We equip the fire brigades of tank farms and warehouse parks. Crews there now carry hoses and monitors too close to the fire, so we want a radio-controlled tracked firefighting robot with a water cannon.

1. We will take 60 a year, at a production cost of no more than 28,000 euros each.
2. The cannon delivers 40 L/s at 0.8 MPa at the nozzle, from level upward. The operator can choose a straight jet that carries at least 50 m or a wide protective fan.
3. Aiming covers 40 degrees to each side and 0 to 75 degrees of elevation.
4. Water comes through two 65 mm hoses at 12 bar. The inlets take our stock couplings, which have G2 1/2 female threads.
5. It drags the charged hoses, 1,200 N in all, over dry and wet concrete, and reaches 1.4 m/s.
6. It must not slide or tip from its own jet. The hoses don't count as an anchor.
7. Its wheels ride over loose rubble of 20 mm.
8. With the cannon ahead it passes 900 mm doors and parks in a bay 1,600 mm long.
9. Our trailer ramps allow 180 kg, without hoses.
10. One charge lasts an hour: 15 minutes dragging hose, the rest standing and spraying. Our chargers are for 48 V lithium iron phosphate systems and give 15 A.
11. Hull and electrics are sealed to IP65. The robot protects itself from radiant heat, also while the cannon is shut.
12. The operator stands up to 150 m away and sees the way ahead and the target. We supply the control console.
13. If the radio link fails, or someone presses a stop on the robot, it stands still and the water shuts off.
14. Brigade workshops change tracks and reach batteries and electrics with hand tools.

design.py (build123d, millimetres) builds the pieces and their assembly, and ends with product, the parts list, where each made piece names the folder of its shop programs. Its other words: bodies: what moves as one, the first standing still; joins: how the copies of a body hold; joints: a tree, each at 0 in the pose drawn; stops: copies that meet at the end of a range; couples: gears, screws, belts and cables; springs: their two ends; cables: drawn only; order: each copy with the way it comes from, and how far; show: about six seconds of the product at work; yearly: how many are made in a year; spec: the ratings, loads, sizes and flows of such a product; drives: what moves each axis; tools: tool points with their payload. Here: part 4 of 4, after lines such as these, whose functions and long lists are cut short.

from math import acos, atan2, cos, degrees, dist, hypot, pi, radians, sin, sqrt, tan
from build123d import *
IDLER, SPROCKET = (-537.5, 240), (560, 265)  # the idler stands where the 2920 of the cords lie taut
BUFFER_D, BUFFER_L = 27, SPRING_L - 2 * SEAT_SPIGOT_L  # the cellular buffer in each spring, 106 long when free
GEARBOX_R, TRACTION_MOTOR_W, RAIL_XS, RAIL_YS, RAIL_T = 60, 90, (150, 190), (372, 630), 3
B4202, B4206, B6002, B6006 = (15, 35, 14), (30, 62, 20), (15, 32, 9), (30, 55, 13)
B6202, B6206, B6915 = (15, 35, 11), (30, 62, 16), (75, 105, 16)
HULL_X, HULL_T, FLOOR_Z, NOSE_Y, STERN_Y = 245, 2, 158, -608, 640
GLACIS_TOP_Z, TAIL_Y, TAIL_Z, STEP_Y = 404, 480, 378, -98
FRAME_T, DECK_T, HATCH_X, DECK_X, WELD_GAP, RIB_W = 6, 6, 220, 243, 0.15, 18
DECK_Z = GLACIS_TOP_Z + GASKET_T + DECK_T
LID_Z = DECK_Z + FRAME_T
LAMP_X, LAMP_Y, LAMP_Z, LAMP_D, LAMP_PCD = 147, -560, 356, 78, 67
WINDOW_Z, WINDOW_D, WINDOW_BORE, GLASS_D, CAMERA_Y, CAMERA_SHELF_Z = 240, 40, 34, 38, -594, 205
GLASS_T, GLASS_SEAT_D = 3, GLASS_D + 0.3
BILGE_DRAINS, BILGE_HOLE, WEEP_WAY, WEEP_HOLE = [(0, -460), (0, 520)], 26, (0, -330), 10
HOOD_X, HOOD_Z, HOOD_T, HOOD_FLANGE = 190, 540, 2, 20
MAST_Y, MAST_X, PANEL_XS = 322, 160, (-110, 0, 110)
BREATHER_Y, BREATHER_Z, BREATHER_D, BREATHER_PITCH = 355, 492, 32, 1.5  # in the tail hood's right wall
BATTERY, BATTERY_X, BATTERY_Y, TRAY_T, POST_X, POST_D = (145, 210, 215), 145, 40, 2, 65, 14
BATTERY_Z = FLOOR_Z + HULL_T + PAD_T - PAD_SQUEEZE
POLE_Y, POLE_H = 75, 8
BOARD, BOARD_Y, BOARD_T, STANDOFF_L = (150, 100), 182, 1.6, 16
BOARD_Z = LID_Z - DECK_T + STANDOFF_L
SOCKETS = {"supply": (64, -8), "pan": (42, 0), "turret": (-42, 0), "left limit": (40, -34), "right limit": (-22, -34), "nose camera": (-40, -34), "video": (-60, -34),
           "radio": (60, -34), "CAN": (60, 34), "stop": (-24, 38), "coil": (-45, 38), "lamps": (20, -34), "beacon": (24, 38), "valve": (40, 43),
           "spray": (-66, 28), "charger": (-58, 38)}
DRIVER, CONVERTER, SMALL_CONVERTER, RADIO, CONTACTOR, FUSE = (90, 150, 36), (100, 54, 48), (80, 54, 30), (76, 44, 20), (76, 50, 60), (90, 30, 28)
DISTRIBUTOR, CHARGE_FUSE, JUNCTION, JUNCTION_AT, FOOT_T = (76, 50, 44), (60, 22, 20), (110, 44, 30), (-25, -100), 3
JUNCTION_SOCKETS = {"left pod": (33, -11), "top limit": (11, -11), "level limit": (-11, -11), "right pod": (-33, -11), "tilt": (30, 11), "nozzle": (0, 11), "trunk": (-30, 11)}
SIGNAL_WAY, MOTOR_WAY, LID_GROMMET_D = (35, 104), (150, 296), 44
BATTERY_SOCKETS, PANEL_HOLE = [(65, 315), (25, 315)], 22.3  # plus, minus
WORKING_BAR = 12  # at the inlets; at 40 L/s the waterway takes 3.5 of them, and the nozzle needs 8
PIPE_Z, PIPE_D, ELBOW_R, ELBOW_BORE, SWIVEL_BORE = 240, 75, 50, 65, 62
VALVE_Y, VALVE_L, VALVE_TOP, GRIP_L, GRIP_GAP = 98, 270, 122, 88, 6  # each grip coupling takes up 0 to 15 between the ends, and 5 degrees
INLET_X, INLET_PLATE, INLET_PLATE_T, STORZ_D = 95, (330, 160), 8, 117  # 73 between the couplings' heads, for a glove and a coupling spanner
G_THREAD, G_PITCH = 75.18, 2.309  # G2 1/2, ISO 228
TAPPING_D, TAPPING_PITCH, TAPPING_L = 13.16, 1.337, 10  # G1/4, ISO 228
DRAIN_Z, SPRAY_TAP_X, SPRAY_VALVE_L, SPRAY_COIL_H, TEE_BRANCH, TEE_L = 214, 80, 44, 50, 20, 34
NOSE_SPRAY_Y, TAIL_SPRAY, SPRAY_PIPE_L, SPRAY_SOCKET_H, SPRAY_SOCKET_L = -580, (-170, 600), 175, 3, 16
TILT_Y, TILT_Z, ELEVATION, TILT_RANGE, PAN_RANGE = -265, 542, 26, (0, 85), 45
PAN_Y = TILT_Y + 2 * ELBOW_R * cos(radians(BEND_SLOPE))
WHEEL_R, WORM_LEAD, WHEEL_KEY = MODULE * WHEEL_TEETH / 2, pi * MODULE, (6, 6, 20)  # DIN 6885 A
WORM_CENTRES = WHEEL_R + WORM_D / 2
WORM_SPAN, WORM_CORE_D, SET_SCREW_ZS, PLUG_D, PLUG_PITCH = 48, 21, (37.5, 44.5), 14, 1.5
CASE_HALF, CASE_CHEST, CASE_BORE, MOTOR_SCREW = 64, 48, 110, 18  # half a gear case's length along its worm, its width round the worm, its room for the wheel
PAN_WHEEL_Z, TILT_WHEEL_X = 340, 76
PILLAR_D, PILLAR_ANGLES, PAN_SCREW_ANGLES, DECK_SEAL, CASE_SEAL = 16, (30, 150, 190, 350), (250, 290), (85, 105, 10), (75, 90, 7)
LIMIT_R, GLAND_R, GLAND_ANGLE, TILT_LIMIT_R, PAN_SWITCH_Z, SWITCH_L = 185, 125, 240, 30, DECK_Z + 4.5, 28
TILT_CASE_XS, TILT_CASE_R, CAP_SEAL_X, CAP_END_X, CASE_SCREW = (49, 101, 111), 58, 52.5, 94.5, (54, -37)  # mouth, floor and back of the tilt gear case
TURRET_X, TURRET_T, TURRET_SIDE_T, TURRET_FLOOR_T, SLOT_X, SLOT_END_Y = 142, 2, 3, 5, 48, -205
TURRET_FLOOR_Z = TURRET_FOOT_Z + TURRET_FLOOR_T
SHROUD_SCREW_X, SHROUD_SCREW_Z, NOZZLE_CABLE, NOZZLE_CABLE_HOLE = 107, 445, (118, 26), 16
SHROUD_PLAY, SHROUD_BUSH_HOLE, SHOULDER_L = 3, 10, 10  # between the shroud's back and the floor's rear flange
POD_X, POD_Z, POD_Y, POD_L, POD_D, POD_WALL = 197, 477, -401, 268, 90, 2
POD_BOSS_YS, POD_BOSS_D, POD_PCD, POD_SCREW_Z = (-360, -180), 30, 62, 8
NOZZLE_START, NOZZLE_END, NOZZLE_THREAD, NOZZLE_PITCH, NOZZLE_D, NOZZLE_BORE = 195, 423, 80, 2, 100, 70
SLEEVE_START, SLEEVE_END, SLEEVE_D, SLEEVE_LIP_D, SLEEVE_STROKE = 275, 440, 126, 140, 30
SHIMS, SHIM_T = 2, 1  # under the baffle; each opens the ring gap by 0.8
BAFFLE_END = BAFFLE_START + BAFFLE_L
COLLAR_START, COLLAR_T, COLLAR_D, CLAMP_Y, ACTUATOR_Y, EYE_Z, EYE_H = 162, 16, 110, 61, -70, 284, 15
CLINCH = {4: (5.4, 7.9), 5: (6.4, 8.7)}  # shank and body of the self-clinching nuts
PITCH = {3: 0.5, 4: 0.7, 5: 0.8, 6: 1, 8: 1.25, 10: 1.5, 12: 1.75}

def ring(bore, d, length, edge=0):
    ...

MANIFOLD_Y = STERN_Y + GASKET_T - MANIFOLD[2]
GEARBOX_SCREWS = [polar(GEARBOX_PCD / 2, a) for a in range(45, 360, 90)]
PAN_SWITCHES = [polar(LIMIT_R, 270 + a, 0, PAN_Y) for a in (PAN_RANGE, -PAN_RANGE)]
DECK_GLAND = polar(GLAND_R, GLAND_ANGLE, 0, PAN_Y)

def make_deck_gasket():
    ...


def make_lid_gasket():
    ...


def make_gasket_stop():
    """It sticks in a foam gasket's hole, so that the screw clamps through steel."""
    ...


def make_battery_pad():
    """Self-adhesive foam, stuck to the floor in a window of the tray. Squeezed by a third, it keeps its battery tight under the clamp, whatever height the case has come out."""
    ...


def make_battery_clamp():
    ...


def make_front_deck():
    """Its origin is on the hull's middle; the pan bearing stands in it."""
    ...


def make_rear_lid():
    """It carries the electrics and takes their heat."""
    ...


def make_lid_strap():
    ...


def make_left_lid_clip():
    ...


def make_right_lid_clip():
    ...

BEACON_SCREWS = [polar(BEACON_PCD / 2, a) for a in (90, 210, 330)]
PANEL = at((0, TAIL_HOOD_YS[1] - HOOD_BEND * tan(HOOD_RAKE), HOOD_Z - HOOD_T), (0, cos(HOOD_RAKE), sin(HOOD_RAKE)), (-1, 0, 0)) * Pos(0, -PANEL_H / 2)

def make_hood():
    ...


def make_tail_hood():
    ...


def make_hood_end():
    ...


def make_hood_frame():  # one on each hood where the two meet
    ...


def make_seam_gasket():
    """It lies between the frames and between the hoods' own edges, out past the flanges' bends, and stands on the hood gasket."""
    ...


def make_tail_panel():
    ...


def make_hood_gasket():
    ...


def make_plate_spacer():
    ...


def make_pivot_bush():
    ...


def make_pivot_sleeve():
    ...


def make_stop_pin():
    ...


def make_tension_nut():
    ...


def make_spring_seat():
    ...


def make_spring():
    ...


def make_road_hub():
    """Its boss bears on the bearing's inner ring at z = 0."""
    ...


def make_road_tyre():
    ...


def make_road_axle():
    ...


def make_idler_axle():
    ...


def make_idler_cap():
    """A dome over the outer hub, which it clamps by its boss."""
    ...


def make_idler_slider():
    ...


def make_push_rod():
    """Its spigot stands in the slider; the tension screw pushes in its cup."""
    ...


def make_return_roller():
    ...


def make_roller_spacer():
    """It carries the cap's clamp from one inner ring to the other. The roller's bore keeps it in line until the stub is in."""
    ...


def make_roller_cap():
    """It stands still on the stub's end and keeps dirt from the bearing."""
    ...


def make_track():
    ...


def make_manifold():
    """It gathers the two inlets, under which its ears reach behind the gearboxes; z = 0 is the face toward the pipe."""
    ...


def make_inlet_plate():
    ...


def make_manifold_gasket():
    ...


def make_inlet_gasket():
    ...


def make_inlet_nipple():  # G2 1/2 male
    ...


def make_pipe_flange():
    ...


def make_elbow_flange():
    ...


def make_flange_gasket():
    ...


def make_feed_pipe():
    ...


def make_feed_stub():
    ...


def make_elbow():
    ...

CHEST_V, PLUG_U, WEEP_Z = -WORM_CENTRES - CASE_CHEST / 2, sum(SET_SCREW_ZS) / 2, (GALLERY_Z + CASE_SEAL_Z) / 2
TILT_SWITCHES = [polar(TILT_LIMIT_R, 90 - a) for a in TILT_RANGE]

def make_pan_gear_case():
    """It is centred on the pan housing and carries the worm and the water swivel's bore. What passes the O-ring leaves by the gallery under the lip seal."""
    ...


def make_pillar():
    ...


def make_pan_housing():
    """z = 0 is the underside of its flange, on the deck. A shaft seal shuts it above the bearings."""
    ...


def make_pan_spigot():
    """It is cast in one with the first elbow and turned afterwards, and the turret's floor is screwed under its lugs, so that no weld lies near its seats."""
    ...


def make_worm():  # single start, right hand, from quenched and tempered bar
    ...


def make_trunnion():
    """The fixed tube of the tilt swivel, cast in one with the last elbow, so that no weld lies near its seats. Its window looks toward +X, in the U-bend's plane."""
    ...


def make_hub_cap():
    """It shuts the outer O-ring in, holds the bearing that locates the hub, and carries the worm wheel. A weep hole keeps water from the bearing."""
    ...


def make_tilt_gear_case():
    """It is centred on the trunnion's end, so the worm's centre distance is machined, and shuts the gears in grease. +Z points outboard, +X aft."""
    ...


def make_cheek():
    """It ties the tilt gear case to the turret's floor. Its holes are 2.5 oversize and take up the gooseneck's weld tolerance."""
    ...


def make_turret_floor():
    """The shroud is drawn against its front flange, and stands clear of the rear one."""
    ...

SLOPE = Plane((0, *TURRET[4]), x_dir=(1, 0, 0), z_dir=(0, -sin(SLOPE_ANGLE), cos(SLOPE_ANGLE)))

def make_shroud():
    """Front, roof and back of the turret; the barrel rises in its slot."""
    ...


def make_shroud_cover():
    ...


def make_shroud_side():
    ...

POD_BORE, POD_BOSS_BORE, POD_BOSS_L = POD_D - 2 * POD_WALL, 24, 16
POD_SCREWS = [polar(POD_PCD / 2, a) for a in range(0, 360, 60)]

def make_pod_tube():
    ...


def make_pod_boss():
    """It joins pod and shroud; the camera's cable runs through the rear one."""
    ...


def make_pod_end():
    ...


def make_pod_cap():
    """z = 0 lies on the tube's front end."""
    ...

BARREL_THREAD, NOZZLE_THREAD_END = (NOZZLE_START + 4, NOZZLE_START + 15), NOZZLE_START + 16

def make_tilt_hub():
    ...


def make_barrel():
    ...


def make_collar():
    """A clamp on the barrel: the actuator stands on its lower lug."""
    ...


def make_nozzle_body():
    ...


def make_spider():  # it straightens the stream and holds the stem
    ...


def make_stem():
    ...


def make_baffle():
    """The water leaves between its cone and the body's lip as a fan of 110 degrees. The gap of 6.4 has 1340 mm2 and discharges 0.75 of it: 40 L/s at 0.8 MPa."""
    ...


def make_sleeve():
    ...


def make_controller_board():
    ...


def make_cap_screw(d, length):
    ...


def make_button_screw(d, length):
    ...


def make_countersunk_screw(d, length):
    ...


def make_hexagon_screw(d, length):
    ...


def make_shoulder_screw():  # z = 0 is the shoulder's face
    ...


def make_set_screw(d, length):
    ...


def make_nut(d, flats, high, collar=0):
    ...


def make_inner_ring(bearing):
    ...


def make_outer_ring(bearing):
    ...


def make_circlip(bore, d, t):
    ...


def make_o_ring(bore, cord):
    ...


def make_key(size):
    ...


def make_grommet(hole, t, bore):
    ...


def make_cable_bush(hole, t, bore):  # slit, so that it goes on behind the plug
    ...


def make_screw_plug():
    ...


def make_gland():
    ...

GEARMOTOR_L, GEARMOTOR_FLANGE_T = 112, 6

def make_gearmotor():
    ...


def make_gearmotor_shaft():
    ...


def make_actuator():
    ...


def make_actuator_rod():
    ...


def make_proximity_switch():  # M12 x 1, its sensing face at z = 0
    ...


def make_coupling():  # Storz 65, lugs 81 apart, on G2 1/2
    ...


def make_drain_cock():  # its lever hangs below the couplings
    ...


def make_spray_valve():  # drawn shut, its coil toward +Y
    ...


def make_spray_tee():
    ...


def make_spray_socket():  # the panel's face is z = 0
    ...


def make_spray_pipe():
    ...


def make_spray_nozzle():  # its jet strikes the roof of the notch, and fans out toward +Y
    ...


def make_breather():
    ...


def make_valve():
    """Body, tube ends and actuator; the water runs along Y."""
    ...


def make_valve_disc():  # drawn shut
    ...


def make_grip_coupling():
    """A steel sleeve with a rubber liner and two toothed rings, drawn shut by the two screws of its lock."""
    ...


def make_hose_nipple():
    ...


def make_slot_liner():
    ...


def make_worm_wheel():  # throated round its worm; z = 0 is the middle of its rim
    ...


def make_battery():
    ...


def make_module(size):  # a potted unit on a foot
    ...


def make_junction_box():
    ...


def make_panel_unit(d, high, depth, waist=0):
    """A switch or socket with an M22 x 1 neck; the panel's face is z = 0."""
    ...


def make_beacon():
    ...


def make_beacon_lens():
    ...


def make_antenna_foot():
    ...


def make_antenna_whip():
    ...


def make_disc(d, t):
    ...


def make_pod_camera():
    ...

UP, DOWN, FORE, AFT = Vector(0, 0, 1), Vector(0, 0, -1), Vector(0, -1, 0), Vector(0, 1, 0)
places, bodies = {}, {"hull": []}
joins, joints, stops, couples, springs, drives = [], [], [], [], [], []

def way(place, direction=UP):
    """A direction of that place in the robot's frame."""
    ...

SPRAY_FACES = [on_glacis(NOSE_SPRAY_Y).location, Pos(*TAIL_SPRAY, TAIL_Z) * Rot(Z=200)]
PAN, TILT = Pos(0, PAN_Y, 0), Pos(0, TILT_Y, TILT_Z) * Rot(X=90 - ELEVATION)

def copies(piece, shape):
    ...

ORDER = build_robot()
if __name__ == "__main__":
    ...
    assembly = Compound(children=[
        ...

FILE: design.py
        *copies("Pivot bush", make_pivot_bush()),  # Pivot bush
        *copies("Spring seat", make_spring_seat()),  # Spring seat
        *copies("Bearing 4202 inner ring", make_inner_ring(B4202)),  # Bearing 4202 inner ring
        *copies("Bearing 4202 outer ring", make_outer_ring(B4202)),  # Bearing 4202 outer ring
        *copies("Circlip 35 inside", make_circlip(30.2, 37, 1.5)),  # Circlip 35 inside
        *copies("Road axle", make_road_axle()),  # Road axle
        *copies("Spring", make_spring()),  # Spring
        *copies("Spring buffer", make_disc(BUFFER_D, BUFFER_L)),  # Spring buffer
        *copies("Pivot sleeve", make_pivot_sleeve()),  # Pivot sleeve
        *copies("Stop pin", make_stop_pin()),  # Stop pin
        *copies("Idler slider", make_idler_slider()),  # Idler slider
        *copies("Bearing 4206 inner ring", make_inner_ring(B4206)),  # Bearing 4206 inner ring
        *copies("Bearing 4206 outer ring", make_outer_ring(B4206)),  # Bearing 4206 outer ring
        *copies("Circlip 62 inside", make_circlip(54, 65, 2)),  # Circlip 62 inside
        *copies("Push rod", make_push_rod()),  # Push rod
        *copies("Tension nut", make_tension_nut()),  # Tension nut
        *copies("Tall nut M12", make_nut(12, 18, 18)),  # Tall nut M12
        *copies("Thin nut M12", make_nut(12, 18, 6)),  # Thin nut M12
        *copies("Plate spacer", make_plate_spacer()),  # Plate spacer
        *copies("Lock nut M10", make_nut(10, 16, 8.4, 3)),  # Lock nut M10
        *copies("Road hub", make_road_hub()),  # Road hub
        *copies("Road tyre", make_road_tyre()),  # Road tyre
        *copies("Idler axle", make_idler_axle()),  # Idler axle
        *copies("Idler cap", make_idler_cap()),  # Idler cap
        *copies("Return roller", make_return_roller()),  # Return roller
        *copies("Bearing 6002 inner ring", make_inner_ring(B6002)),  # Bearing 6002 inner ring
        *copies("Bearing 6002 outer ring", make_outer_ring(B6002)),  # Bearing 6002 outer ring
        *copies("Roller spacer", make_roller_spacer()),  # Roller spacer
        *copies("Roller cap", make_roller_cap()),  # Roller cap
        *copies("Front deck", make_front_deck()),  # Front deck
        *copies("Pan housing", make_pan_housing()),  # Pan housing
        *copies("Pillar", make_pillar()),  # Pillar
        *copies("Lock nut M8", make_nut(8, 13, 6.8, 2.4)),  # Lock nut M8
        *copies("Proximity switch", make_proximity_switch()),  # Proximity switch
        *copies("Thin nut M12x1", make_nut(12, 18, 6)),  # Thin nut M12x1
        *copies("Cable gland", make_gland()),  # Cable gland
        *copies("Bearing 6915 inner ring", make_inner_ring(B6915)),  # Bearing 6915 inner ring
        *copies("Bearing 6915 outer ring", make_outer_ring(B6915)),  # Bearing 6915 outer ring
        *copies("Deck seal", ring(*DECK_SEAL, 0.5)),  # Deck seal
        *copies("Pan spigot", make_pan_spigot()),  # Pan spigot
        *copies("Turret floor", make_turret_floor()),  # Turret floor
        *copies("Elbow", make_elbow()),  # Elbow
        *copies("Trunnion", make_trunnion()),  # Trunnion
        *copies("Slot liner", make_slot_liner()),  # Slot liner
        *copies("Guide ring", make_circlip(PIPE_D - 3, PIPE_D - 0.04, 4)),  # Guide ring
        *copies("O-ring 70x3", make_o_ring(70, 3)),  # O-ring 70x3
        *copies("Tilt hub", make_tilt_hub()),  # Tilt hub
        *copies("Hub cap", make_hub_cap()),  # Hub cap
        *copies("O-ring 105x3", make_o_ring(105, 3)),  # O-ring 105x3
        *copies("Worm wheel", make_worm_wheel()),  # Worm wheel
        *copies("Tilt gear case", make_tilt_gear_case()),  # Tilt gear case
        *copies("Bearing 6006 inner ring", make_inner_ring(B6006)),  # Bearing 6006 inner ring
        *copies("Bearing 6006 outer ring", make_outer_ring(B6006)),  # Bearing 6006 outer ring
        *copies("Circlip 55 inside", make_circlip(48, 58, 2)),  # Circlip 55 inside
        *copies("Worm", make_worm()),  # Worm
        *copies("Bearing 6202 inner ring", make_inner_ring(B6202)),  # Bearing 6202 inner ring
        *copies("Bearing 6202 outer ring", make_outer_ring(B6202)),  # Bearing 6202 outer ring
        *copies("Tilt gearmotor", make_gearmotor()),  # Tilt gearmotor
        *copies("Tilt gearmotor shaft", make_gearmotor_shaft()),  # Tilt gearmotor shaft
        *copies("Screw plug", make_screw_plug()),  # Screw plug
        *copies("Cheek", make_cheek()),  # Cheek
        *copies("Junction box", make_junction_box()),  # Junction box
        *copies("Key 6x6x20", make_key(WHEEL_KEY)),  # Key 6x6x20
        *copies("Circlip 75", make_circlip(72, 86, 2.5)),  # Circlip 75
        *copies("Pan gear case", make_pan_gear_case()),  # Pan gear case
        *copies("Gear case seal", ring(*CASE_SEAL, 0.5)),  # Gear case seal
        *copies("Weep nipple", make_hose_nipple()),  # Weep nipple
        *copies("Elbow flange", make_elbow_flange()),  # Elbow flange
        *copies("Feed stub", make_feed_stub()),  # Feed stub
        *copies("Pan gearmotor", make_gearmotor()),  # Pan gearmotor
        *copies("Pan gearmotor shaft", make_gearmotor_shaft()),  # Pan gearmotor shaft
        *copies("Flange gasket", make_flange_gasket()),  # Flange gasket
        *copies("Deck gasket", make_deck_gasket()),  # Deck gasket
        *copies("Gasket stop", make_gasket_stop()),  # Gasket stop
        *copies("Grip coupling", make_grip_coupling()),  # Grip coupling
        *copies("Water valve", make_valve()),  # Water valve
        *copies("Water valve disc", make_valve_disc()),  # Water valve disc
        *copies("Inlet plate", make_inlet_plate()),  # Inlet plate
        *copies("Inlet nipple", make_inlet_nipple()),  # Inlet nipple
        *copies("Feed pipe", make_feed_pipe()),  # Feed pipe
        *copies("Pipe flange", make_pipe_flange()),  # Pipe flange
        *copies("Manifold", make_manifold()),  # Manifold
        *copies("Manifold gasket", make_manifold_gasket()),  # Manifold gasket
        *copies("Inlet gasket", make_inlet_gasket()),  # Inlet gasket
        *copies("Hose coupling", make_coupling()),  # Hose coupling
        *copies("Drain cock", make_drain_cock()),  # Drain cock
        *copies("Spray valve", make_spray_valve()),  # Spray valve
        *copies("Spray tee", make_spray_tee()),  # Spray tee
        *copies("Spray socket", make_spray_socket()),  # Spray socket
        *copies("Spray pipe", make_spray_pipe()),  # Spray pipe
        *copies("Spray nozzle", make_spray_nozzle()),  # Spray nozzle
        *copies("Battery pad", make_battery_pad()),  # Battery pad
        *copies("Battery", make_battery()),  # Battery
        *copies("Battery clamp", make_battery_clamp()),  # Battery clamp
        *copies("Rear lid", make_rear_lid()),  # Rear lid
        *copies("Standoff", ring(3, 4.2, STANDOFF_L)),  # Standoff
        *copies("Lid grommet", make_grommet(LID_GROMMET_D, DECK_T, 38)),  # Lid grommet
        *copies("Battery socket", make_panel_unit(30, 22, 30)),  # Battery socket
        *copies("Controller board", make_controller_board()),  # Controller board
        *copies("Traction driver", make_module(DRIVER)),  # Traction driver
        *copies("Converter 24 V", make_module(CONVERTER)),  # Converter 24 V
        *copies("Converter 12 V", make_module(SMALL_CONVERTER)),  # Converter 12 V
        *copies("Radio modem", make_module(RADIO)),  # Radio modem
        *copies("Video transmitter", make_module(RADIO)),  # Video transmitter
        *copies("Contactor", make_module(CONTACTOR)),  # Contactor
        *copies("Fuse holder", make_module(FUSE)),  # Fuse holder
        *copies("Distribution block", make_module(DISTRIBUTOR)),  # Distribution block
        *copies("Charge fuse", make_module(CHARGE_FUSE)),  # Charge fuse
        *copies("Lid gasket", make_lid_gasket()),  # Lid gasket
        *copies("Lid strap", make_lid_strap()),  # Lid strap
        *copies("Left lid clip", make_left_lid_clip()),  # Left lid clip
        *copies("Right lid clip", make_right_lid_clip()),  # Right lid clip
        *copies("Hood gasket", make_hood_gasket()),  # Hood gasket
        *copies("Hood", make_hood()),  # Hood
        *copies("Hood end", make_hood_end()),  # Hood end
        *copies("Hood frame", make_hood_frame()),  # Hood frame
        *copies("Tail hood", make_tail_hood()),  # Tail hood
        *copies("Tail panel", make_tail_panel()),  # Tail panel
        *copies("Isolator", make_panel_unit(46, 22, 36)),  # Isolator
        *copies("Ring nut", make_nut(22, 27, 4)),  # Ring nut
        *copies("Stop button", make_panel_unit(40, 26, 36, 29)),  # Stop button
        *copies("Charge socket", make_panel_unit(32, 16, 26)),  # Charge socket
        *copies("Breather", make_breather()),  # Breather
        *copies("Breather nut", make_nut(BREATHER_D, 38, 5)),  # Breather nut
        *copies("Beacon", make_beacon()),  # Beacon
        *copies("Beacon lens", make_beacon_lens()),  # Beacon lens
        *copies("Antenna foot", make_antenna_foot()),  # Antenna foot
        *copies("Antenna whip", make_antenna_whip()),  # Antenna whip
        *copies("O-ring 16x2", make_o_ring(16, 2)),  # O-ring 16x2
        *copies("Seam gasket", make_seam_gasket()),  # Seam gasket
        *copies("Shroud", make_shroud()),  # Shroud
        *copies("Shroud side", make_shroud_side()),  # Shroud side
        *copies("Shroud cover", make_shroud_cover()),  # Shroud cover
        *copies("Pod boss", make_pod_boss()),  # Pod boss
        *copies("Pod tube", make_pod_tube()),  # Pod tube
        *copies("Pod end", make_pod_end()),  # Pod end
        *copies("Shroud grommet", make_grommet(NOZZLE_CABLE_HOLE, TURRET_T, 6)),  # Shroud grommet
        *copies("Shroud bush", make_grommet(SHROUD_BUSH_HOLE, TURRET_T, 6)),  # Shroud bush
        *copies("Shoulder screw", make_shoulder_screw()),  # Shoulder screw
        *copies("Pod cable bush", make_cable_bush(POD_BOSS_BORE, POD_BOSS_L, 8)),  # Pod cable bush
        *copies("Pod cap", make_pod_cap()),  # Pod cap
        *copies("Pod camera", make_pod_camera()),  # Pod camera
        *copies("Barrel", make_barrel()),  # Barrel
        *copies("O-ring 67x2", make_o_ring(67, 2)),  # O-ring 67x2
        *copies("Spider", make_spider()),  # Spider
        *copies("Stem", make_stem()),  # Stem
        *copies("Nozzle body", make_nozzle_body()),  # Nozzle body
        *copies("O-ring 95x3", make_o_ring(95, 3)),  # O-ring 95x3
        *copies("Baffle shim", ring(8.1, 14, SHIM_T)),  # Baffle shim
        *copies("Baffle", make_baffle()),  # Baffle
        *copies("Collar", make_collar()),  # Collar
        *copies("Sleeve", make_sleeve()),  # Sleeve
        *copies("Nozzle actuator", make_actuator()),  # Nozzle actuator
        *copies("Nozzle actuator rod", make_actuator_rod()),  # Nozzle actuator rod
        *copies("Track", make_track()),  # Track
        *copies("Button screw M4x6", make_button_screw(4, 6)),  # Button screw M4x6
        *copies("Button screw M4x10", make_button_screw(4, 10)),  # Button screw M4x10
        *copies("Button screw M5x8", make_button_screw(5, 8)),  # Button screw M5x8
        *copies("Button screw M5x10", make_button_screw(5, 10)),  # Button screw M5x10
        *copies("Button screw M6x10", make_button_screw(6, 10)),  # Button screw M6x10
        *copies("Button screw M6x16", make_button_screw(6, 16)),  # Button screw M6x16
        *copies("Button screw M6x25", make_button_screw(6, 25)),  # Button screw M6x25
        *copies("Button screw M8x30", make_button_screw(8, 30)),  # Button screw M8x30
        *copies("Button screw M8x40", make_button_screw(8, 40)),  # Button screw M8x40
        *copies("Button screw M10x25", make_button_screw(10, 25)),  # Button screw M10x25
        *copies("Button screw M10x55", make_button_screw(10, 55)),  # Button screw M10x55
        *copies("Cap screw M3x8", make_cap_screw(3, 8)),  # Cap screw M3x8
        *copies("Cap screw M4x8", make_cap_screw(4, 8)),  # Cap screw M4x8
        *copies("Cap screw M4x10", make_cap_screw(4, 10)),  # Cap screw M4x10
        *copies("Cap screw M4x16", make_cap_screw(4, 16)),  # Cap screw M4x16
        *copies("Cap screw M5x8", make_cap_screw(5, 8)),  # Cap screw M5x8
        *copies("Cap screw M5x16", make_cap_screw(5, 16)),  # Cap screw M5x16
        *copies("Cap screw M6x20", make_cap_screw(6, 20)),  # Cap screw M6x20
        *copies("Cap screw M6x30", make_cap_screw(6, 30)),  # Cap screw M6x30
        *copies("Cap screw M8x16", make_cap_screw(8, 16)),  # Cap screw M8x16
        *copies("Cap screw M8x20", make_cap_screw(8, 20)),  # Cap screw M8x20
        *copies("Cap screw M8x30", make_cap_screw(8, 30)),  # Cap screw M8x30
        *copies("Cap screw M8x65", make_cap_screw(8, 65)),  # Cap screw M8x65
        *copies("Cap screw M8x70", make_cap_screw(8, 70)),  # Cap screw M8x70
        *copies("Cap screw M12x25", make_cap_screw(12, 25)),  # Cap screw M12x25
        *copies("Cap screw M12x60", make_cap_screw(12, 60)),  # Cap screw M12x60
        *copies("Countersunk screw M6x12", make_countersunk_screw(6, 12)),  # Countersunk screw M6x12
        *copies("Countersunk screw M8x25", make_countersunk_screw(8, 25)),  # Countersunk screw M8x25
        *copies("Countersunk screw M8x30", make_countersunk_screw(8, 30)),  # Countersunk screw M8x30
        *copies("Countersunk screw M10x35", make_countersunk_screw(10, 35)),  # Countersunk screw M10x35
        *copies("Hexagon screw M12x100", make_hexagon_screw(12, 100)),  # Hexagon screw M12x100
        *copies("Set screw M5x6", make_set_screw(5, 6)),  # Set screw M5x6
        *copies("Large washer M6", ring(6.4, 18, 1.6)),  # Large washer M6
        *copies("Large washer M8", ring(8.4, 24, 2)),  # Large washer M8
        *copies("Washer M12", ring(13, 24, 2.5)),  # Washer M12
    ])

S235, S304, A6061, A5052, EPDM = "mild steel S235", "stainless steel 304", "aluminium 6061-T6", "aluminium 5052-H32", "rubber EPDM"
BLUE, GREEN, STEEL = "#1c48b4 paint", "#23452f paint", "stainless steel"

MADE = {
    (S235, BLUE): ["Belly", "Hull side", "Stern", "Stern doubler", "Drive doubler", "Wall rib", "Front frame", "Rear frame", "Tube end", "Roller stub", "Lamp hood", "Lamp plate",
                   "Camera bracket", "Battery tray", "Battery post", "Motor rail", "Tow eye"],
    ("structural steel S355", BLUE): ["Cross tube"],
    (S235, "zinc steel"): ["Battery clamp"],
    ("aluminium 7075-T6", "black anodised aluminium"): ["Sprocket"],
    ("stainless steel 420", STEEL): ["Drive shaft", "Worm"],
    ("spring steel", "black paint"): ["Spring"],
    (S304, STEEL): ["Lid strap", "Left lid clip", "Right lid clip", "Inlet plate", "Inlet nipple", "Feed pipe", "Pipe flange", "Elbow flange", "Elbow", "Feed stub",
                    "Pan spigot", "Trunnion", "Turret floor", "Cheek", "Gasket stop", "Spider", "Stem"],
    ("stainless steel 303", STEEL): ["Pivot sleeve", "Stop pin", "Tension nut", "Road axle", "Idler axle", "End washer"],
    (A6061, BLUE): ["Front deck", "Rear lid", "Pod tube", "Pod boss", "Pod end", "Pod cap"],
    (A5052, BLUE): ["Hood", "Tail hood", "Hood end", "Hood frame", "Tail panel", "Shroud", "Shroud side", "Shroud cover"],
    (A6061, GREEN): ["Side plate", "Swing arm", "Idler slider"],
    (A6061, "aluminium"): ["Plate spacer", "Road hub", "Drum hub", "Idler cap", "Push rod", "Roller spacer", "Roller cap", "Drive housing", "Pan housing", "Pillar", "Hub cap", "Tilt gear case", "Baffle"],
    (A6061, "grey anodised aluminium"): ["Manifold", "Pan gear case", "Tilt hub", "Barrel", "Collar", "Nozzle body", "Sleeve"],
    (A6061, "black anodised aluminium"): ["Window bezel"],
    ("phosphor bronze", "bronze"): ["Pivot bush"],
    ("acetal (POM)", "black plastic"): ["Spring seat", "Return roller"],
    ("rubber NR", "black rubber"): ["Road tyre", "Drum tyre"],
    ("foam", "black rubber"): ["Deck gasket", "Lid gasket", "Hood gasket", "Seam gasket", "Inlet gasket", "Battery pad"],  # closed-cell EPDM
    (EPDM, "black rubber"): ["Manifold gasket", "Flange gasket"],
    ("FR4", "green plastic"): ["Controller board"],
}


def thread(male, d, pitch, start, end, spot=(0, 0)):
    return {"male": male, "d": d, "pitch": pitch, "from": [*spot, start], "to": [*spot, end]}


def tapping(mouth):
    return thread(False, TAPPING_D, TAPPING_PITCH, mouth, mouth - TAPPING_L - 1)


def bought(name, finish, grams, material="aluminium", *threads, **more):
    return {"bought": name, "finish": finish, "material": material, "grams": grams, **({"threads": list(threads)} if threads else {}), **more}


def unit(name, **parts):
    """The parts of one bought unit, each (finish, grams, material, threads ...)."""
    return {piece.replace("_", " "): bought(name, *part) for piece, part in parts.items()}


STANDARDS = {"Cap": "ISO4762", "Button": "ISO7380", "Countersunk": "ISO10642", "Hexagon": "ISO4017", "Set": "ISO4026"}
BEARINGS = {4202: ("stainless double-row ball bearing 4202-2RS 15x35x14", 70), 4206: ("stainless double-row ball bearing 4206-2RS 30x62x20", 290), 6006: ("stainless ball bearing 6006-2RS 30x55x13", 115),
            6002: ("stainless ball bearing 6002-2RS 15x32x9", 30), 6202: ("stainless ball bearing 6202-2RS 15x35x11", 45),
            6206: ("ball bearing 6206-2RS 30x62x16", 200), 6915: ("stainless ball bearing 6915-2RS 75x105x16", 360)}
NECK, MALE_TAPPING = thread(True, 22, 1, 0, -12), thread(True, TAPPING_D, TAPPING_PITCH, 0, -TAPPING_L)
pieces = {
    **{name: {"folder": name.lower().replace(" ", "_"), "material": material, "finish": finish} for (material, finish), names in MADE.items() for name in names},
    **{name: {"bought": f"{STANDARDS[name.split()[0]]} {name.split()[2]}", "finish": STEEL, "material": S304} for name in places if " screw " in name},
    **{f"Bearing {size} {part} ring": bought(name, "steel", round(grams * share), "stainless steel 440C" if "stainless" in name else "bearing steel") for size, (name, grams) in BEARINGS.items() for part, share in (("inner", 0.35), ("outer", 0.65))},
    **{f"O-ring {size}": {"bought": f"ORING {size}", "material": "rubber NBR"} for size in ("16x2", "55x2", "67x2", "70x3", "95x3", "105x3")},
    **{f"Circlip {size}": bought(f"circlip DIN 471 {size} stainless", STEEL, grams, "stainless spring steel", flexible=True) for size, grams in ((30, 3), (75, 25))},
    **{f"Circlip {size} inside": bought(f"circlip DIN 472 {size} stainless", STEEL, grams, "stainless spring steel", flexible=True) for size, grams in ((35, 4), (55, 8), (62, 11))},
    **{f"Key {size}": bought(f"parallel key DIN 6885 A {size}", "steel", grams, "steel C45") for size, grams in (("8x7x80", 34), ("6x6x20", 5))},
    **{f"Lock nut {size}": {"bought": f"ISO7040 {size}", "finish": STEEL, "material": S304} for size in ("M8", "M10")},
    **{f"Thin nut {size}": {"bought": f"ISO4035 {size}", "finish": STEEL, "material": S304} for size in ("M12", "M12x1")},
    "Tall nut M12": bought("hexagon nut 1.5 d DIN 6330 M12 stainless", STEEL, 24, S304, thread(False, 12, 1.75, 0, 18)),
    **{f"Large washer {size}": bought(f"washer ISO 7093 {size} stainless", STEEL, grams, S304) for size, grams in (("M6", 3), ("M8", 6))},
    "Washer M12": {"bought": "ISO7089 M12", "finish": STEEL, "material": S304},
    "Bonded seal M8": bought("bonded seal washer 8.7 x 14 x 1, stainless with NBR lip", STEEL, 1, S304),
    "Screw plug": bought("screw plug DIN 906 M14x1.5 stainless", STEEL, 7, S304, thread(True, PLUG_D, PLUG_PITCH, 0, -8)),
    "Ring nut": bought("panel nut M22x1", "nickel", 6, "brass", thread(False, 22, 1, 0, 4)),
    **{f"Clinch nut M{d}": {"bought": f"CLINCH M{d}"} for d in CLINCH},
    "Standoff": {"bought": "STANDOFF M3x16"},
    "Cable gland": {"bought": "GLAND M16"},
    "Lid grommet": bought("rubber grommet 44 x 6", "black rubber", 6, EPDM),
    "Shroud grommet": bought("slit rubber grommet 16 x 2", "black rubber", 1, EPDM),
    "Weep grommet": bought("rubber grommet 10 x 2", "black rubber", 1, EPDM),
    "Shroud bush": bought("rubber grommet 10 x 2", "black rubber", 1, EPDM),
    "Shoulder screw": bought(f"shoulder screw ISO 7379 6 x {SHOULDER_L} M5 stainless", STEEL, 6, S304, thread(True, 5, PITCH[5], 0, -9.5)),
    "Baffle shim": bought("shim ring DIN 988 8 x 14 x 1 stainless", STEEL, 1, S304),
    "Spring buffer": bought("cellular polyurethane buffer spring 27 x 106, 650 kg/m3, 27 N/mm rising", "black rubber", 39, "foam"),
    "Breather": bought("membrane breather vent M32x1.5 with seal, 16 L/min at 12 mbar, IP67", "black plastic", 20, "PA6", thread(True, BREATHER_D, BREATHER_PITCH, 0, -10)),
    "Breather nut": bought("panel nut M32x1.5", "nickel", 12, "brass", thread(False, BREATHER_D, BREATHER_PITCH, 0, 5)),
    "Bilge drain": bought("one-way drain grommet 26 x 2 with umbrella flap", "black rubber", 3, EPDM),
    "Slot liner": bought("rubber edge protector for sheet of 5", "black rubber", 18, EPDM),
    "Pod cable bush": bought("slit rubber cable bush 24 x 17", "black rubber", 8, EPDM),
    "Shaft seal": bought("double-lip shaft seal 40x62x7", "black rubber", 20, "rubber NBR"),
    "Deck seal": bought("double-lip shaft seal 85x105x10, stainless spring", "black rubber", 45, "rubber NBR"),
    "Gear case seal": bought("double-lip shaft seal 75x90x7, stainless spring", "black rubber", 25, "rubber NBR"),
    "Worm wheel": bought("throated bronze worm wheel DIN 3975, module 2, 50 teeth, one start, right hand, centres 64, bored 75 with keyway 6", "bronze", 740, "phosphor bronze"),
    "Guide ring": bought("split PTFE-bronze guide ring 75x72x4", "brown plastic", 4, "PTFE", flexible=True),
    "Track": bought("flame-retardant rubber track belt 130 x 40 x 73, aramid cords, centre drive lugs", "#262626 rubber", 9550, "rubber"),
    **unit("geared brushless motor 48 V 1.5 kW 3000 rpm with spring brake, encoder and 20:1 hypoid gearbox, hollow shaft 25, IP67",
           Traction_gearmotor=("dark grey paint", 9700, "aluminium", *[thread(False, 8, 1.25, 0, -18, spot) for spot in GEARBOX_SCREWS]), Traction_gearmotor_output=("steel", 800, "steel")),
    **unit("geared DC motor 24 V 60 W 3000 rpm, planetary 14:1, with encoder, IP67", Pan_gearmotor=("black paint", 760, "steel"), Pan_gearmotor_shaft=("steel", 40, "steel")),
    **unit("geared DC motor 24 V 60 W 3000 rpm, planetary 33:1, with encoder, IP67", Tilt_gearmotor=("black paint", 800, "steel"), Tilt_gearmotor_shaft=("steel", 40, "steel")),
    **unit("linear actuator 24 V 12 W 500 N, stroke 30, self-locking, with end switches, IP67",
           Nozzle_actuator=("grey anodised aluminium", 130, "aluminium", thread(False, 6, 1, 0, 12)), Nozzle_actuator_rod=(STEEL, 30, S304)),
    **unit("miniature pan-tilt camera head 24 V 4 W with servos", Camera_base=("black plastic", 45, "ABS"), Camera_yoke=("black plastic", 8, "ABS"), Camera=("black plastic", 12, "ABS")),
    **unit("butterfly valve DN65 PN16 with geared motor actuator 24 V 30 W, stainless with EPDM seat, tube ends 76.1, CAN, outlet pressure sensor, shuts without supply, IP67",
           Water_valve=(STEEL, 2900, S304), Water_valve_disc=(STEEL, 300, S304)),
    "Grip coupling": bought("axially restrained pipe grip clamp coupling 76.1 PN16, stainless with EPDM sleeve", STEEL, 750, S304),
    **unit("LED headlamp 24 V 10 W IP67", Headlamp=("#e8e8e8 paint", 160), Headlamp_lens=("#f2f2ec plastic", 20, "glass")),
    **unit("red LED beacon 24 V 3 W IP66, three-screw base", Beacon=("#d8dce6 plastic", 90, "PC", *[thread(False, 4, 0.7, 0, 8, spot) for spot in BEACON_SCREWS]), Beacon_lens=("#c2342e plastic", 60, "PC")),
    **unit("whip antenna with two loading coils, M12 mount", Antenna_foot=("black plastic", 50, "brass", thread(True, 12, 1.75, 0, -16), thread(False, 10, 1.5, 52, 40)),
           Antenna_whip=(STEEL, 90, S304, thread(True, 10, 1.5, 0, -10))),
    "Pod camera": bought("sealed camera with LED lamp 24 V 6 W", "#14203c plastic", 260, "aluminium", *[thread(False, 4, 0.7, 0, 9, spot) for spot in POD_SCREWS]),
    "Window glass": bought(f"toughened glass disc {GLASS_D} x {GLASS_T}", "clear", 9, "glass"),
    "Proximity switch": bought("short inductive proximity switch M12x1 24 V, range 4, NPN, normally closed, IP67", "nickel", 25, "brass", thread(True, 12, 1, 0, 3 - SWITCH_L)),
    "Hose coupling": bought("Storz 65 inlet coupling G2 1/2 with check flap and seal", "aluminium", 520, "aluminium", thread(False, G_THREAD, G_PITCH, 0, 20)),
    "Drain cock": bought("drain cock G1/4 with lever", STEEL, 95, S304, thread(True, TAPPING_D, TAPPING_PITCH, 0, -INLET_PLATE_T)),
    "Spray valve": bought("solenoid valve G1/4 PN16 24 V 8 W, shut without supply, stainless, IP67", STEEL, 280, S304, MALE_TAPPING, tapping(SPRAY_VALVE_L)),
    "Spray tee": bought("push-in tee G1/4 for two tubes of 8, PN16, stainless", STEEL, 40, S304, MALE_TAPPING),
    "Spray socket": bought("push-in bulkhead socket G1/4 for tube of 8, with seal, PN16, stainless", STEEL, 40, S304, NECK, tapping(SPRAY_SOCKET_H)),
    "Spray pipe": bought(f"stainless pipe extension G1/4 x {SPRAY_PIPE_L}", STEEL, 230, S304, MALE_TAPPING, tapping(SPRAY_PIPE_L)),
    "Spray nozzle": bought("deflector spray nozzle G1/4, half-round fan square to its axis, 15 L/min at 8 bar", STEEL, 22, S304, MALE_TAPPING),
    "Weep nipple": bought("hose nipple M6 for 4 bore", "nickel", 3, "brass", thread(True, 6, 1, 0, -5)),
    "Battery": bought("LiFePO4 battery 25.6 V 40 Ah 150 A with protection board and thermistor, IP67", "dark grey plastic", 8800, "ABS"),
    "Traction driver": bought("brushless motor driver 48 V (72 V at most) 40 A, 65 A peak, CAN, with brake output and temperature sensor", "black anodised aluminium", 600),
    "Converter 24 V": bought("DC converter 48 V (36 to 72 V) to 24 V 480 W", "aluminium", 450),
    "Converter 12 V": bought("DC converter 48 V (36 to 72 V) to 12 V 60 W", "aluminium", 200),
    "Radio modem": bought("radio modem 12 V 2 W, serial", "aluminium", 90),
    "Video transmitter": bought("video transmitter 12 V 6 W, three inputs", "aluminium", 100),
    "Contactor": bought("contactor 80 V 200 A, coil 24 V 4 W, with precharge resistor", "black plastic", 400, "PBT"),
    "Fuse holder": bought("fuse holder with fuse 80 V 150 A", "black plastic", 90, "PBT"),
    "Charge fuse": bought("fuse holder with fuse 80 V 20 A", "black plastic", 30, "PBT"),
    "Distribution block": bought("three-pole distribution block 80 V 175 A with branch fuses", "grey plastic", 220, "PA6"),
    "Junction box": bought("junction box with seven keyed sockets, IP67", "black plastic", 160, "PBT"),
    "Isolator": bought("battery isolator switch 80 V 200 A IP67", "black plastic", 120, "PA6", NECK),
    "Battery socket": bought("touch-proof keyed feed-through socket 80 V 150 A with plug", "black plastic", 50, "PA6", NECK),
    "Stop button": bought("emergency stop button 22 mm, two break contacts 24 V 10 A, IP67", "red plastic", 60, "PA6", NECK),
    "Charge socket": bought("touch-proof charge socket 80 V 15 A with two pilot contacts and cap, IP67", "black plastic", 50, "PA6", NECK),
}
pieces["Barrel"]["threads"] = [thread(True, NOZZLE_THREAD, NOZZLE_PITCH, *BARREL_THREAD)]
pieces["Nozzle body"]["threads"] = [thread(False, NOZZLE_THREAD, NOZZLE_PITCH, NOZZLE_START, NOZZLE_THREAD_END)]


def cable(d, *corners, finish="black rubber", body="hull"):
    """A cable along straights, bent to 3.2 diameters at each corner; a corner's fourth value names the body that holds it from there on."""
    points, stations = [Vector(*tuple(c)[:3]) for c in corners], []
    ways = [(b - a).normalized() for a, b in zip(points, points[1:])]
    for here, corner, before, after in zip(points, corners, ways[:1] + ways, ways + ways[-1:]):
        body, turn = (*tuple(corner)[3:], body)[0], radians(before.get_angle(after))
        reach, rise = 3.2 * d * tan(turn / 2), 3.2 * d * (1 / cos(turn / 2) - 1)
        bend = [(here - before * reach, before), (here + (after - before).normalized() * rise, (before + after).normalized()), (here + after * reach, after)] if turn > 0.01 else [(here, after)]
        stations += [[body, *station] for station in bend]
    return {"d": d, "finish": finish, "through": stations}


def arch(start, z, end):
    """Up from one plug, across at height z and down into another."""
    return start, (*start[:2], z), (*end[:2], z), end


def socket(name):
    return SOCKETS[name][0], BOARD_Y + SOCKETS[name][1], BOARD_Z + BOARD_T + 2


def forward(name, s, way_in, z, lane):
    """From a socket of the board over to a grommet, aft and outward behind a battery, and forward along the wall at the lane's height."""
    x, y = s * (SIGNAL_WAY[0] + way_in[0]), SIGNAL_WAY[1] + way_in[1]
    return *arch(socket(name), z, (x, y, 378 + way_in[1] / 2)), (x, 195 + way_in[1], 372 + way_in[1] / 2), (s * 230, 195 + way_in[1], lane), (s * 230, -150, lane)


def junction(name, z):
    """Down from height z into a socket of the junction box."""
    x, y = (a + b for a, b in zip(JUNCTION_AT, JUNCTION_SOCKETS[name]))
    return (x, y, z), (x, y, TURRET_FLOOR_Z + JUNCTION[2] + 10)


def behind(x, up=0, depth=30):
    """The terminals of a unit in the tail panel."""
    return tuple((PANEL * Pos(-x, up, -depth)).position)


def on_barrel(x, y, z):
    return *(TILT * Pos(x, y, z)).position, "cannon"


RED, POLE_Z, SWITCH_Z = "red rubber", BATTERY_Z + BATTERY[2] + POLE_H + 4.5, PAN_SWITCH_Z - SWITCH_L
DRIVER_Z, CONVERTER_Z, SMALL_CONVERTER_Z, RADIO_Z, CONTACTOR_Z, BLOCK_Z, CHARGE_FUSE_Z = (LID_Z + size[2] for size in (DRIVER, CONVERTER, SMALL_CONVERTER, RADIO, CONTACTOR, DISTRIBUTOR, CHARGE_FUSE))
TEE_Y, COIL_Y = MANIFOLD_Y - SPRAY_VALVE_L, MANIFOLD_Y - SPRAY_VALVE_L / 2
GROMMET, PLUS, MINUS = SLOPE.location * Pos(*NOZZLE_CABLE), *BATTERY_SOCKETS

# Rails
#   48 V (51.2 V nominal, 58.4 V charged), 80 A, 142 A peak: two batteries of 150 A in series with the 150 A fuse between them, sockets in the lid, isolator, distribution block;
#     through the contactor to the two traction drivers (34 A rated, 65 A peak each)
#     charge socket, 15 A: through its 20 A fuse to the battery's side of the isolator, so the robot charges switched off
#   24 V, 20 A: converter, to the controller board, which makes its own 5 V and 3.3 V, and lets neither leave it; all loads at their peak take 16.5 A
#     resettable fuses on the board: F1 turret, F2 limit switches, camera head and U8, F3 lamps and beacon, F4 stop circuit with coil, actuator and both valves
#   5 V for the encoders, 0.5 A: U8, through a blocking diode and the resettable fuses F5 (pan) and F6 (tilt); each encoder, limit and pilot line has a series resistor and a clamp
#   12 V, 5 A: converter, to the video transmitter and the radio modem
# Loads and inputs
#   traction motors, their brakes and encoders: traction drivers, one hybrid cable each; the drivers hang on the board's CAN socket and report the hood's temperature
#   pan motor (3.2 A, 6 A peak) and encoder: bridge U4, socket "pan"; pan limit switches: sockets "left limit" and "right limit"
#   tilt motor (3.2 A, 6 A peak), its encoder and limit switches, nozzle actuator (0.5 A), pod cameras: bridges U5 and U6, socket "turret", turret cable, junction box
#   water valve (1.3 A) and its pressure sensor: socket "valve", on CAN
#   contactor coil, headlamps, beacon, spray valve: Q1 to Q4, sockets "coil", "lamps", "beacon", "spray"; camera head: socket "nose camera"; the three video signals leave by socket "video"
#   stop button: socket "stop"; it breaks the contactor's coil and the supply of actuator and valves and disables U4 and U5, so the brakes close, the worms hold and jet and spray stop
#   charge socket's pilot contacts: socket "charger"; the plug bridges them, which holds Q1 off whatever the program does, so the robot can't drive off on its lead
#   slope, pitch and slip: gyro and accelerometer U9 on the board
# Recoil
#   by the valve's pressure sensor, the controller keeps the recoil under W (m cos a - sin a) / (1.3 (1 + p / 225) (cos e - m sin e)), and under 0.7 of what would tip the robot over its last arms' pivots,
#   for a weight W of 2000 N, elevation e, pan p, the ground's slope a from U9, and a grip m of 0.4 (wet, as switched on) or 0.7 (dry, chosen at the console)
#   wet, with a level jet: 615 N and 25 L/s, 510 N at full pan, 340 N on 10 degrees of slope; the full 1600 N and 40 L/s from 48 degrees of elevation, and on dry ground from 28
#   should the sensor fail, the valve's own angle is capped by the same table for 12 bar, and U9 shuts the valve when the hull rears 3 degrees or slips
cables = [
    *[cable(9, (s * BATTERY_X, BATTERY_Y - POLE_Y, POLE_Z), (s * 90, BATTERY_Y - POLE_Y, 398), (s * 20, -25, 404), (s * 20, BATTERY_Y - FUSE[1] / 2, 404)) for s in (1, -1)],  # series link, through the fuse
    *[cable(9, (s * BATTERY_X, BATTERY_Y + POLE_Y, POLE_Z), (s * BATTERY_X, 250, POLE_Z), (s * 75, 250, 320), (*end, 320), (*end, LID_Z - 30), finish=finish)
      for s, end, finish in ((1, PLUS, RED), (-1, MINUS, "black rubber"))],  # batteries to the lid's sockets
    cable(9, (*PLUS, LID_Z + 22), (*PLUS, 505), (172, 350, 505), (172, 385, 440), (120, *behind(110)[1:]), finish=RED),  # plus to isolator
    cable(9, (100, *behind(110)[1:]), (40, 372, 450), (20, 352, 520), (-45, 345, 520), (-45, 345, CONTACTOR_Z), finish=RED),  # isolator to contactor
    cable(9, (*MINUS, LID_Z + 22), (*MINUS, 495), (-60, 296, 495), (-120, 335, 500), (-120, 335, BLOCK_Z)),  # minus to block
    *[cable(9, (-72, y, 440), (-108, y, 440), finish=RED) for y in (337, 352)],  # the contactor's two poles to the block
    cable(5, behind(-120, 0, 20), (-140, 402, 505), (-140, 370, 505), (-140, 370, BLOCK_Z)),  # charge socket's minus to block
    cable(5, behind(-100, 0, 20), (-70, 385, 500), (70, 385, 500), (104, 350, 480), (104, 350, CHARGE_FUSE_Z), finish=RED),  # its plus to the charge fuse
    cable(5, (126, 350, CHARGE_FUSE_Z), (126, 350, 492), behind(117, 30, 30), behind(117, 7, 30), finish=RED),  # and on to the isolator's battery terminal
    cable(4, socket("charger"), (*socket("charger")[:2], 459), (-90, 300, 459), (-90, 370, 459), behind(-110, 0, 42), behind(-110, 0, 26)),  # its pilot contacts
    cable(11, (-138, 338, BLOCK_Z), (-138, 338, 517), (-60, 240, 517), (112, 235, 517), (112, 235, DRIVER_Z)),  # block to drivers
    cable(11, *arch((-154, 338, BLOCK_Z), 503, (-122, 250, DRIVER_Z))),
    *[cable(12, *arch((s * 150, 212, DRIVER_Z), 497, (s * x, y, 355)), (s * 165, 430, 355), (s * 165, 430, SPROCKET[1] + TRACTION_MOTOR_W / 2), finish="orange rubber")
      for s in (1, -1) for x, y in [MOTOR_WAY]],  # drivers to motors
    cable(7, (-114, 327, 440), (-114, 300, 440), (-88, 265, 445), (-88, 100, 445), (-99, 86, 438)),  # block to converters
    cable(7, *arch((-128, 70, SMALL_CONVERTER_Z), 492, (128, 70, CONVERTER_Z))),
    cable(7, *arch((105, 100, CONVERTER_Z), 492, socket("supply"))),
    cable(4, (-120, 100, SMALL_CONVERTER_Z), (-120, 100, 463), (-80, 200, 452), (-80, 240, 430), (-68, 252, 430)),  # 12 V to transmitter and modem
    cable(4, (-14, 258, 430), (14, 258, 430)),
    *[cable(4, *arch(socket(name), z, (s * 48, 245, RADIO_Z))) for name, s, z in (("radio", 1, 453), ("video", -1, 453))],
    *[cable(3, (s * 55, 270, RADIO_Z), (s * 55, 270, 470), (s * 100, 290, 478), (s * 178, 305, 478), (s * MAST_X, MAST_Y, 505), (s * MAST_X, MAST_Y, HOOD_Z - 16)) for s in (1, -1)],  # aerial leads
    cable(4, *arch(socket("CAN"), 470, (115, 200, DRIVER_Z))),
    cable(4, *arch((135, 190, DRIVER_Z), 500, (-135, 190, DRIVER_Z))),  # CAN onward
    cable(4, socket("stop"), (*socket("stop")[:2], 449), (0, 290, 449), (0, 370, 449), (0, 393, 462)),
    cable(4, socket("coil"), (*socket("coil")[:2], 452), (-45, 310, 452)),
    cable(4, socket("beacon"), (*socket("beacon")[:2], 500), (0, 270, 508), (0, MAST_Y, 508), (0, MAST_Y, HOOD_Z - 14)),
    cable(5, *arch(socket("valve"), 484, (SIGNAL_WAY[0], SIGNAL_WAY[1] - 13, 382)), (-10, 70, 382), (-10, 70, PIPE_Z + VALVE_TOP)),
    cable(4, *arch(socket("spray"), 465, (11 - MOTOR_WAY[0], MOTOR_WAY[1] - 8, 350)), (-SPRAY_TAP_X, COIL_Y, 350), (-SPRAY_TAP_X, COIL_Y, PIPE_Z + SPRAY_COIL_H)),
    cable(7, *forward("pan", 1, (0, 0), 474, 335), (212, -215, 335), (212, PAN_Y - WORM_CENTRES, PAN_WHEEL_Z), (CASE_HALF + GEARMOTOR_L, PAN_Y - WORM_CENTRES, PAN_WHEEL_Z)),
    *[cable(4, *forward(name, s, (10, 9), 459, 310), (end[0], -215, 300), (*end, 300), (*end, SWITCH_Z)) for name, s, end in zip(("left limit", "right limit"), (1, -1), PAN_SWITCHES)],
    cable(4, *forward("lamps", 1, (-10, -9), 459, 295), (LAMP_X + 8, -215, 290), (LAMP_X + 8, -420, 290), (LAMP_X + 8, -470, 345), (LAMP_X + 8, LAMP_Y + 34, 345)),
    cable(4, *[(s * (LAMP_X - 8), y, 345) for s, y in ((1, LAMP_Y + 34), (1, -480), (-1, -480), (-1, LAMP_Y + 34))]),  # on to the right lamp
    cable(5, *forward("nose camera", -1, (-10, -9), 465, 295), (-110, -215, 290), (-110, -420, 290), (0, -545, 245), (0, -545, CAMERA_SHELF_Z + 5)),
    cable(9, *forward("turret", -1, (0, 0), 481, 335), (-150, -240, 335), (*DECK_GLAND, 335), (*DECK_GLAND, DECK_Z), (*DECK_GLAND, 458, "turret"), (-45, -385, 440), (-128, -385, 436), (-128, -150, 440),
          (-128, -89, 505), *junction("trunk", 505)),  # its loop lies loose and pays out for the pan; drawn riding on the turret
    cable(6, (TILT_WHEEL_X, -100, TILT_Z - WORM_CENTRES + 20), (TILT_WHEEL_X, -100, 520), *junction("tilt", 520), body="turret"),  # tilt motor
    *[cable(4, (TILT_CASE_XS[1] + SWITCH_L - 3, TILT_Y + u, TILT_Z + v), (139, TILT_Y + u, TILT_Z + v), (139, -170, z), *junction(name, z), body="turret")
      for name, z, (u, v) in zip(("level limit", "top limit"), (545, 535), TILT_SWITCHES)],
    *[cable(4, (s * POD_X, POD_Y + 60, POD_Z), *[(s * x, y, POD_Z) for x, y in ((POD_X, POD_BOSS_YS[1]), (122, POD_BOSS_YS[1]))], (s * 118, -140, z), *junction(name, z), body="turret")
      for s, name, z in ((1, "left pod", 512), (-1, "right pod", 495))],  # pod cameras
    cable(5, *junction("nozzle", 528)[::-1], (128, -120, 528), (134, -150, 458), (134, -360, 458), *[(GROMMET * Pos(Z=z)).position for z in (-18, 22)], (105, -425, 600),
          on_barrel(50, 62, 225), on_barrel(-10, 76, 255), on_barrel(-130, 60, 265), on_barrel(-110, -20, 235), on_barrel(-55, ACTUATOR_Y, 205), on_barrel(-12, ACTUATOR_Y, 200),
          body="turret"),  # nozzle: it hangs free, and its loop pays out the 125 that full elevation asks; drawn riding on the barrel
    cable(6, (0, PAN_Y + CHEST_V - 12, WEEP_Z), (*WEEP_WAY, WEEP_Z), (*WEEP_WAY, FLOOR_Z - 3), finish="clear"),  # a hose: what weeps at the pan swivel drips out under the floor
    cable(8, (-SPRAY_TAP_X, TEE_Y - TEE_L, PIPE_Z), (-SPRAY_TAP_X, 460, PIPE_Z), (-50, 380, 202), (-50, -380, 202), (30, -455, 215), (20, -510, 255),
          *[(SPRAY_FACES[0] * Pos(Z=-z)).position for z in (45, SPRAY_SOCKET_L)], finish="white plastic"),  # PTFE tubes 8 x 1: to the nose's spray
    cable(8, *arch((-SPRAY_TAP_X, TEE_Y - TEE_BRANCH, PIPE_Z + TEE_BRANCH), 335, (*TAIL_SPRAY, TAIL_Z - SPRAY_SOCKET_L)), finish="white plastic"),  # and to the tail's
]

product = {
    "name": "Tracked firefighting robot with water cannon",
    "yearly": 60,
    "pieces": pieces,
    "bodies": bodies,
    "joins": joins,
    "joints": joints,
    "stops": stops,
    "couples": couples,
    "springs": springs,
    "drives": drives,
    "tools": [{"on": "Baffle-1", "at": (TILT * Pos(Z=BAFFLE_END)).position, "payload_kg": 2}],  # the water in the barrel
    "cables": cables,
    "order": ORDER,
    "show": [{"move": {"left track": 360, "right track": 360}, "seconds": 1.5},
             {"move": {"pan": 40, "tilt": 40, "valve": 90, "sleeve": SLEEVE_STROKE, "camera pan": 25}, "seconds": 1.5},
             {"move": {"pan": -40, "tilt": -15, "valve": 45, "camera pan": -25, "camera tilt": 15}, "seconds": 2},
             {"move": {"pan": 0, "tilt": 0, "valve": 0, "sleeve": 0, "camera pan": 0, "camera tilt": 0}, "seconds": 1}],
    "spec": {"size": [820, 1340, None],  # over the tracks; nozzle, couplings and whips stand out
             "grams": 180000, "volts": 48, "ip": 65,  # IP65: hull and hoods; the turret is open, and its units are sealed
             "mates": [["Inlet nipple-1", "G2 1/2"], ["Inlet nipple-2", "G2 1/2"]],
             "flows": [{"of": "water", "bar": WORKING_BAR, "in": (INLET_X, STERN_Y + 20, PIPE_Z), "out": (TILT * Pos(28, 0, NOZZLE_END - 15)).position, "bore": 20,
                        "open": {"valve": 90}, "shut": {"valve": 0}}],  # to the spider's windows; the ring gap is 6.4
             "loads": [{"on": "Baffle-1", "newtons": 1600, "way": -way(TILT)}, {"on": "Inlet plate-1", "newtons": 1200, "way": AFT},  # recoil; hose drag
                       *[{"in": copy, "bar": WORKING_BAR} for copy in ("Barrel-1", "Feed pipe-1")]]},
}
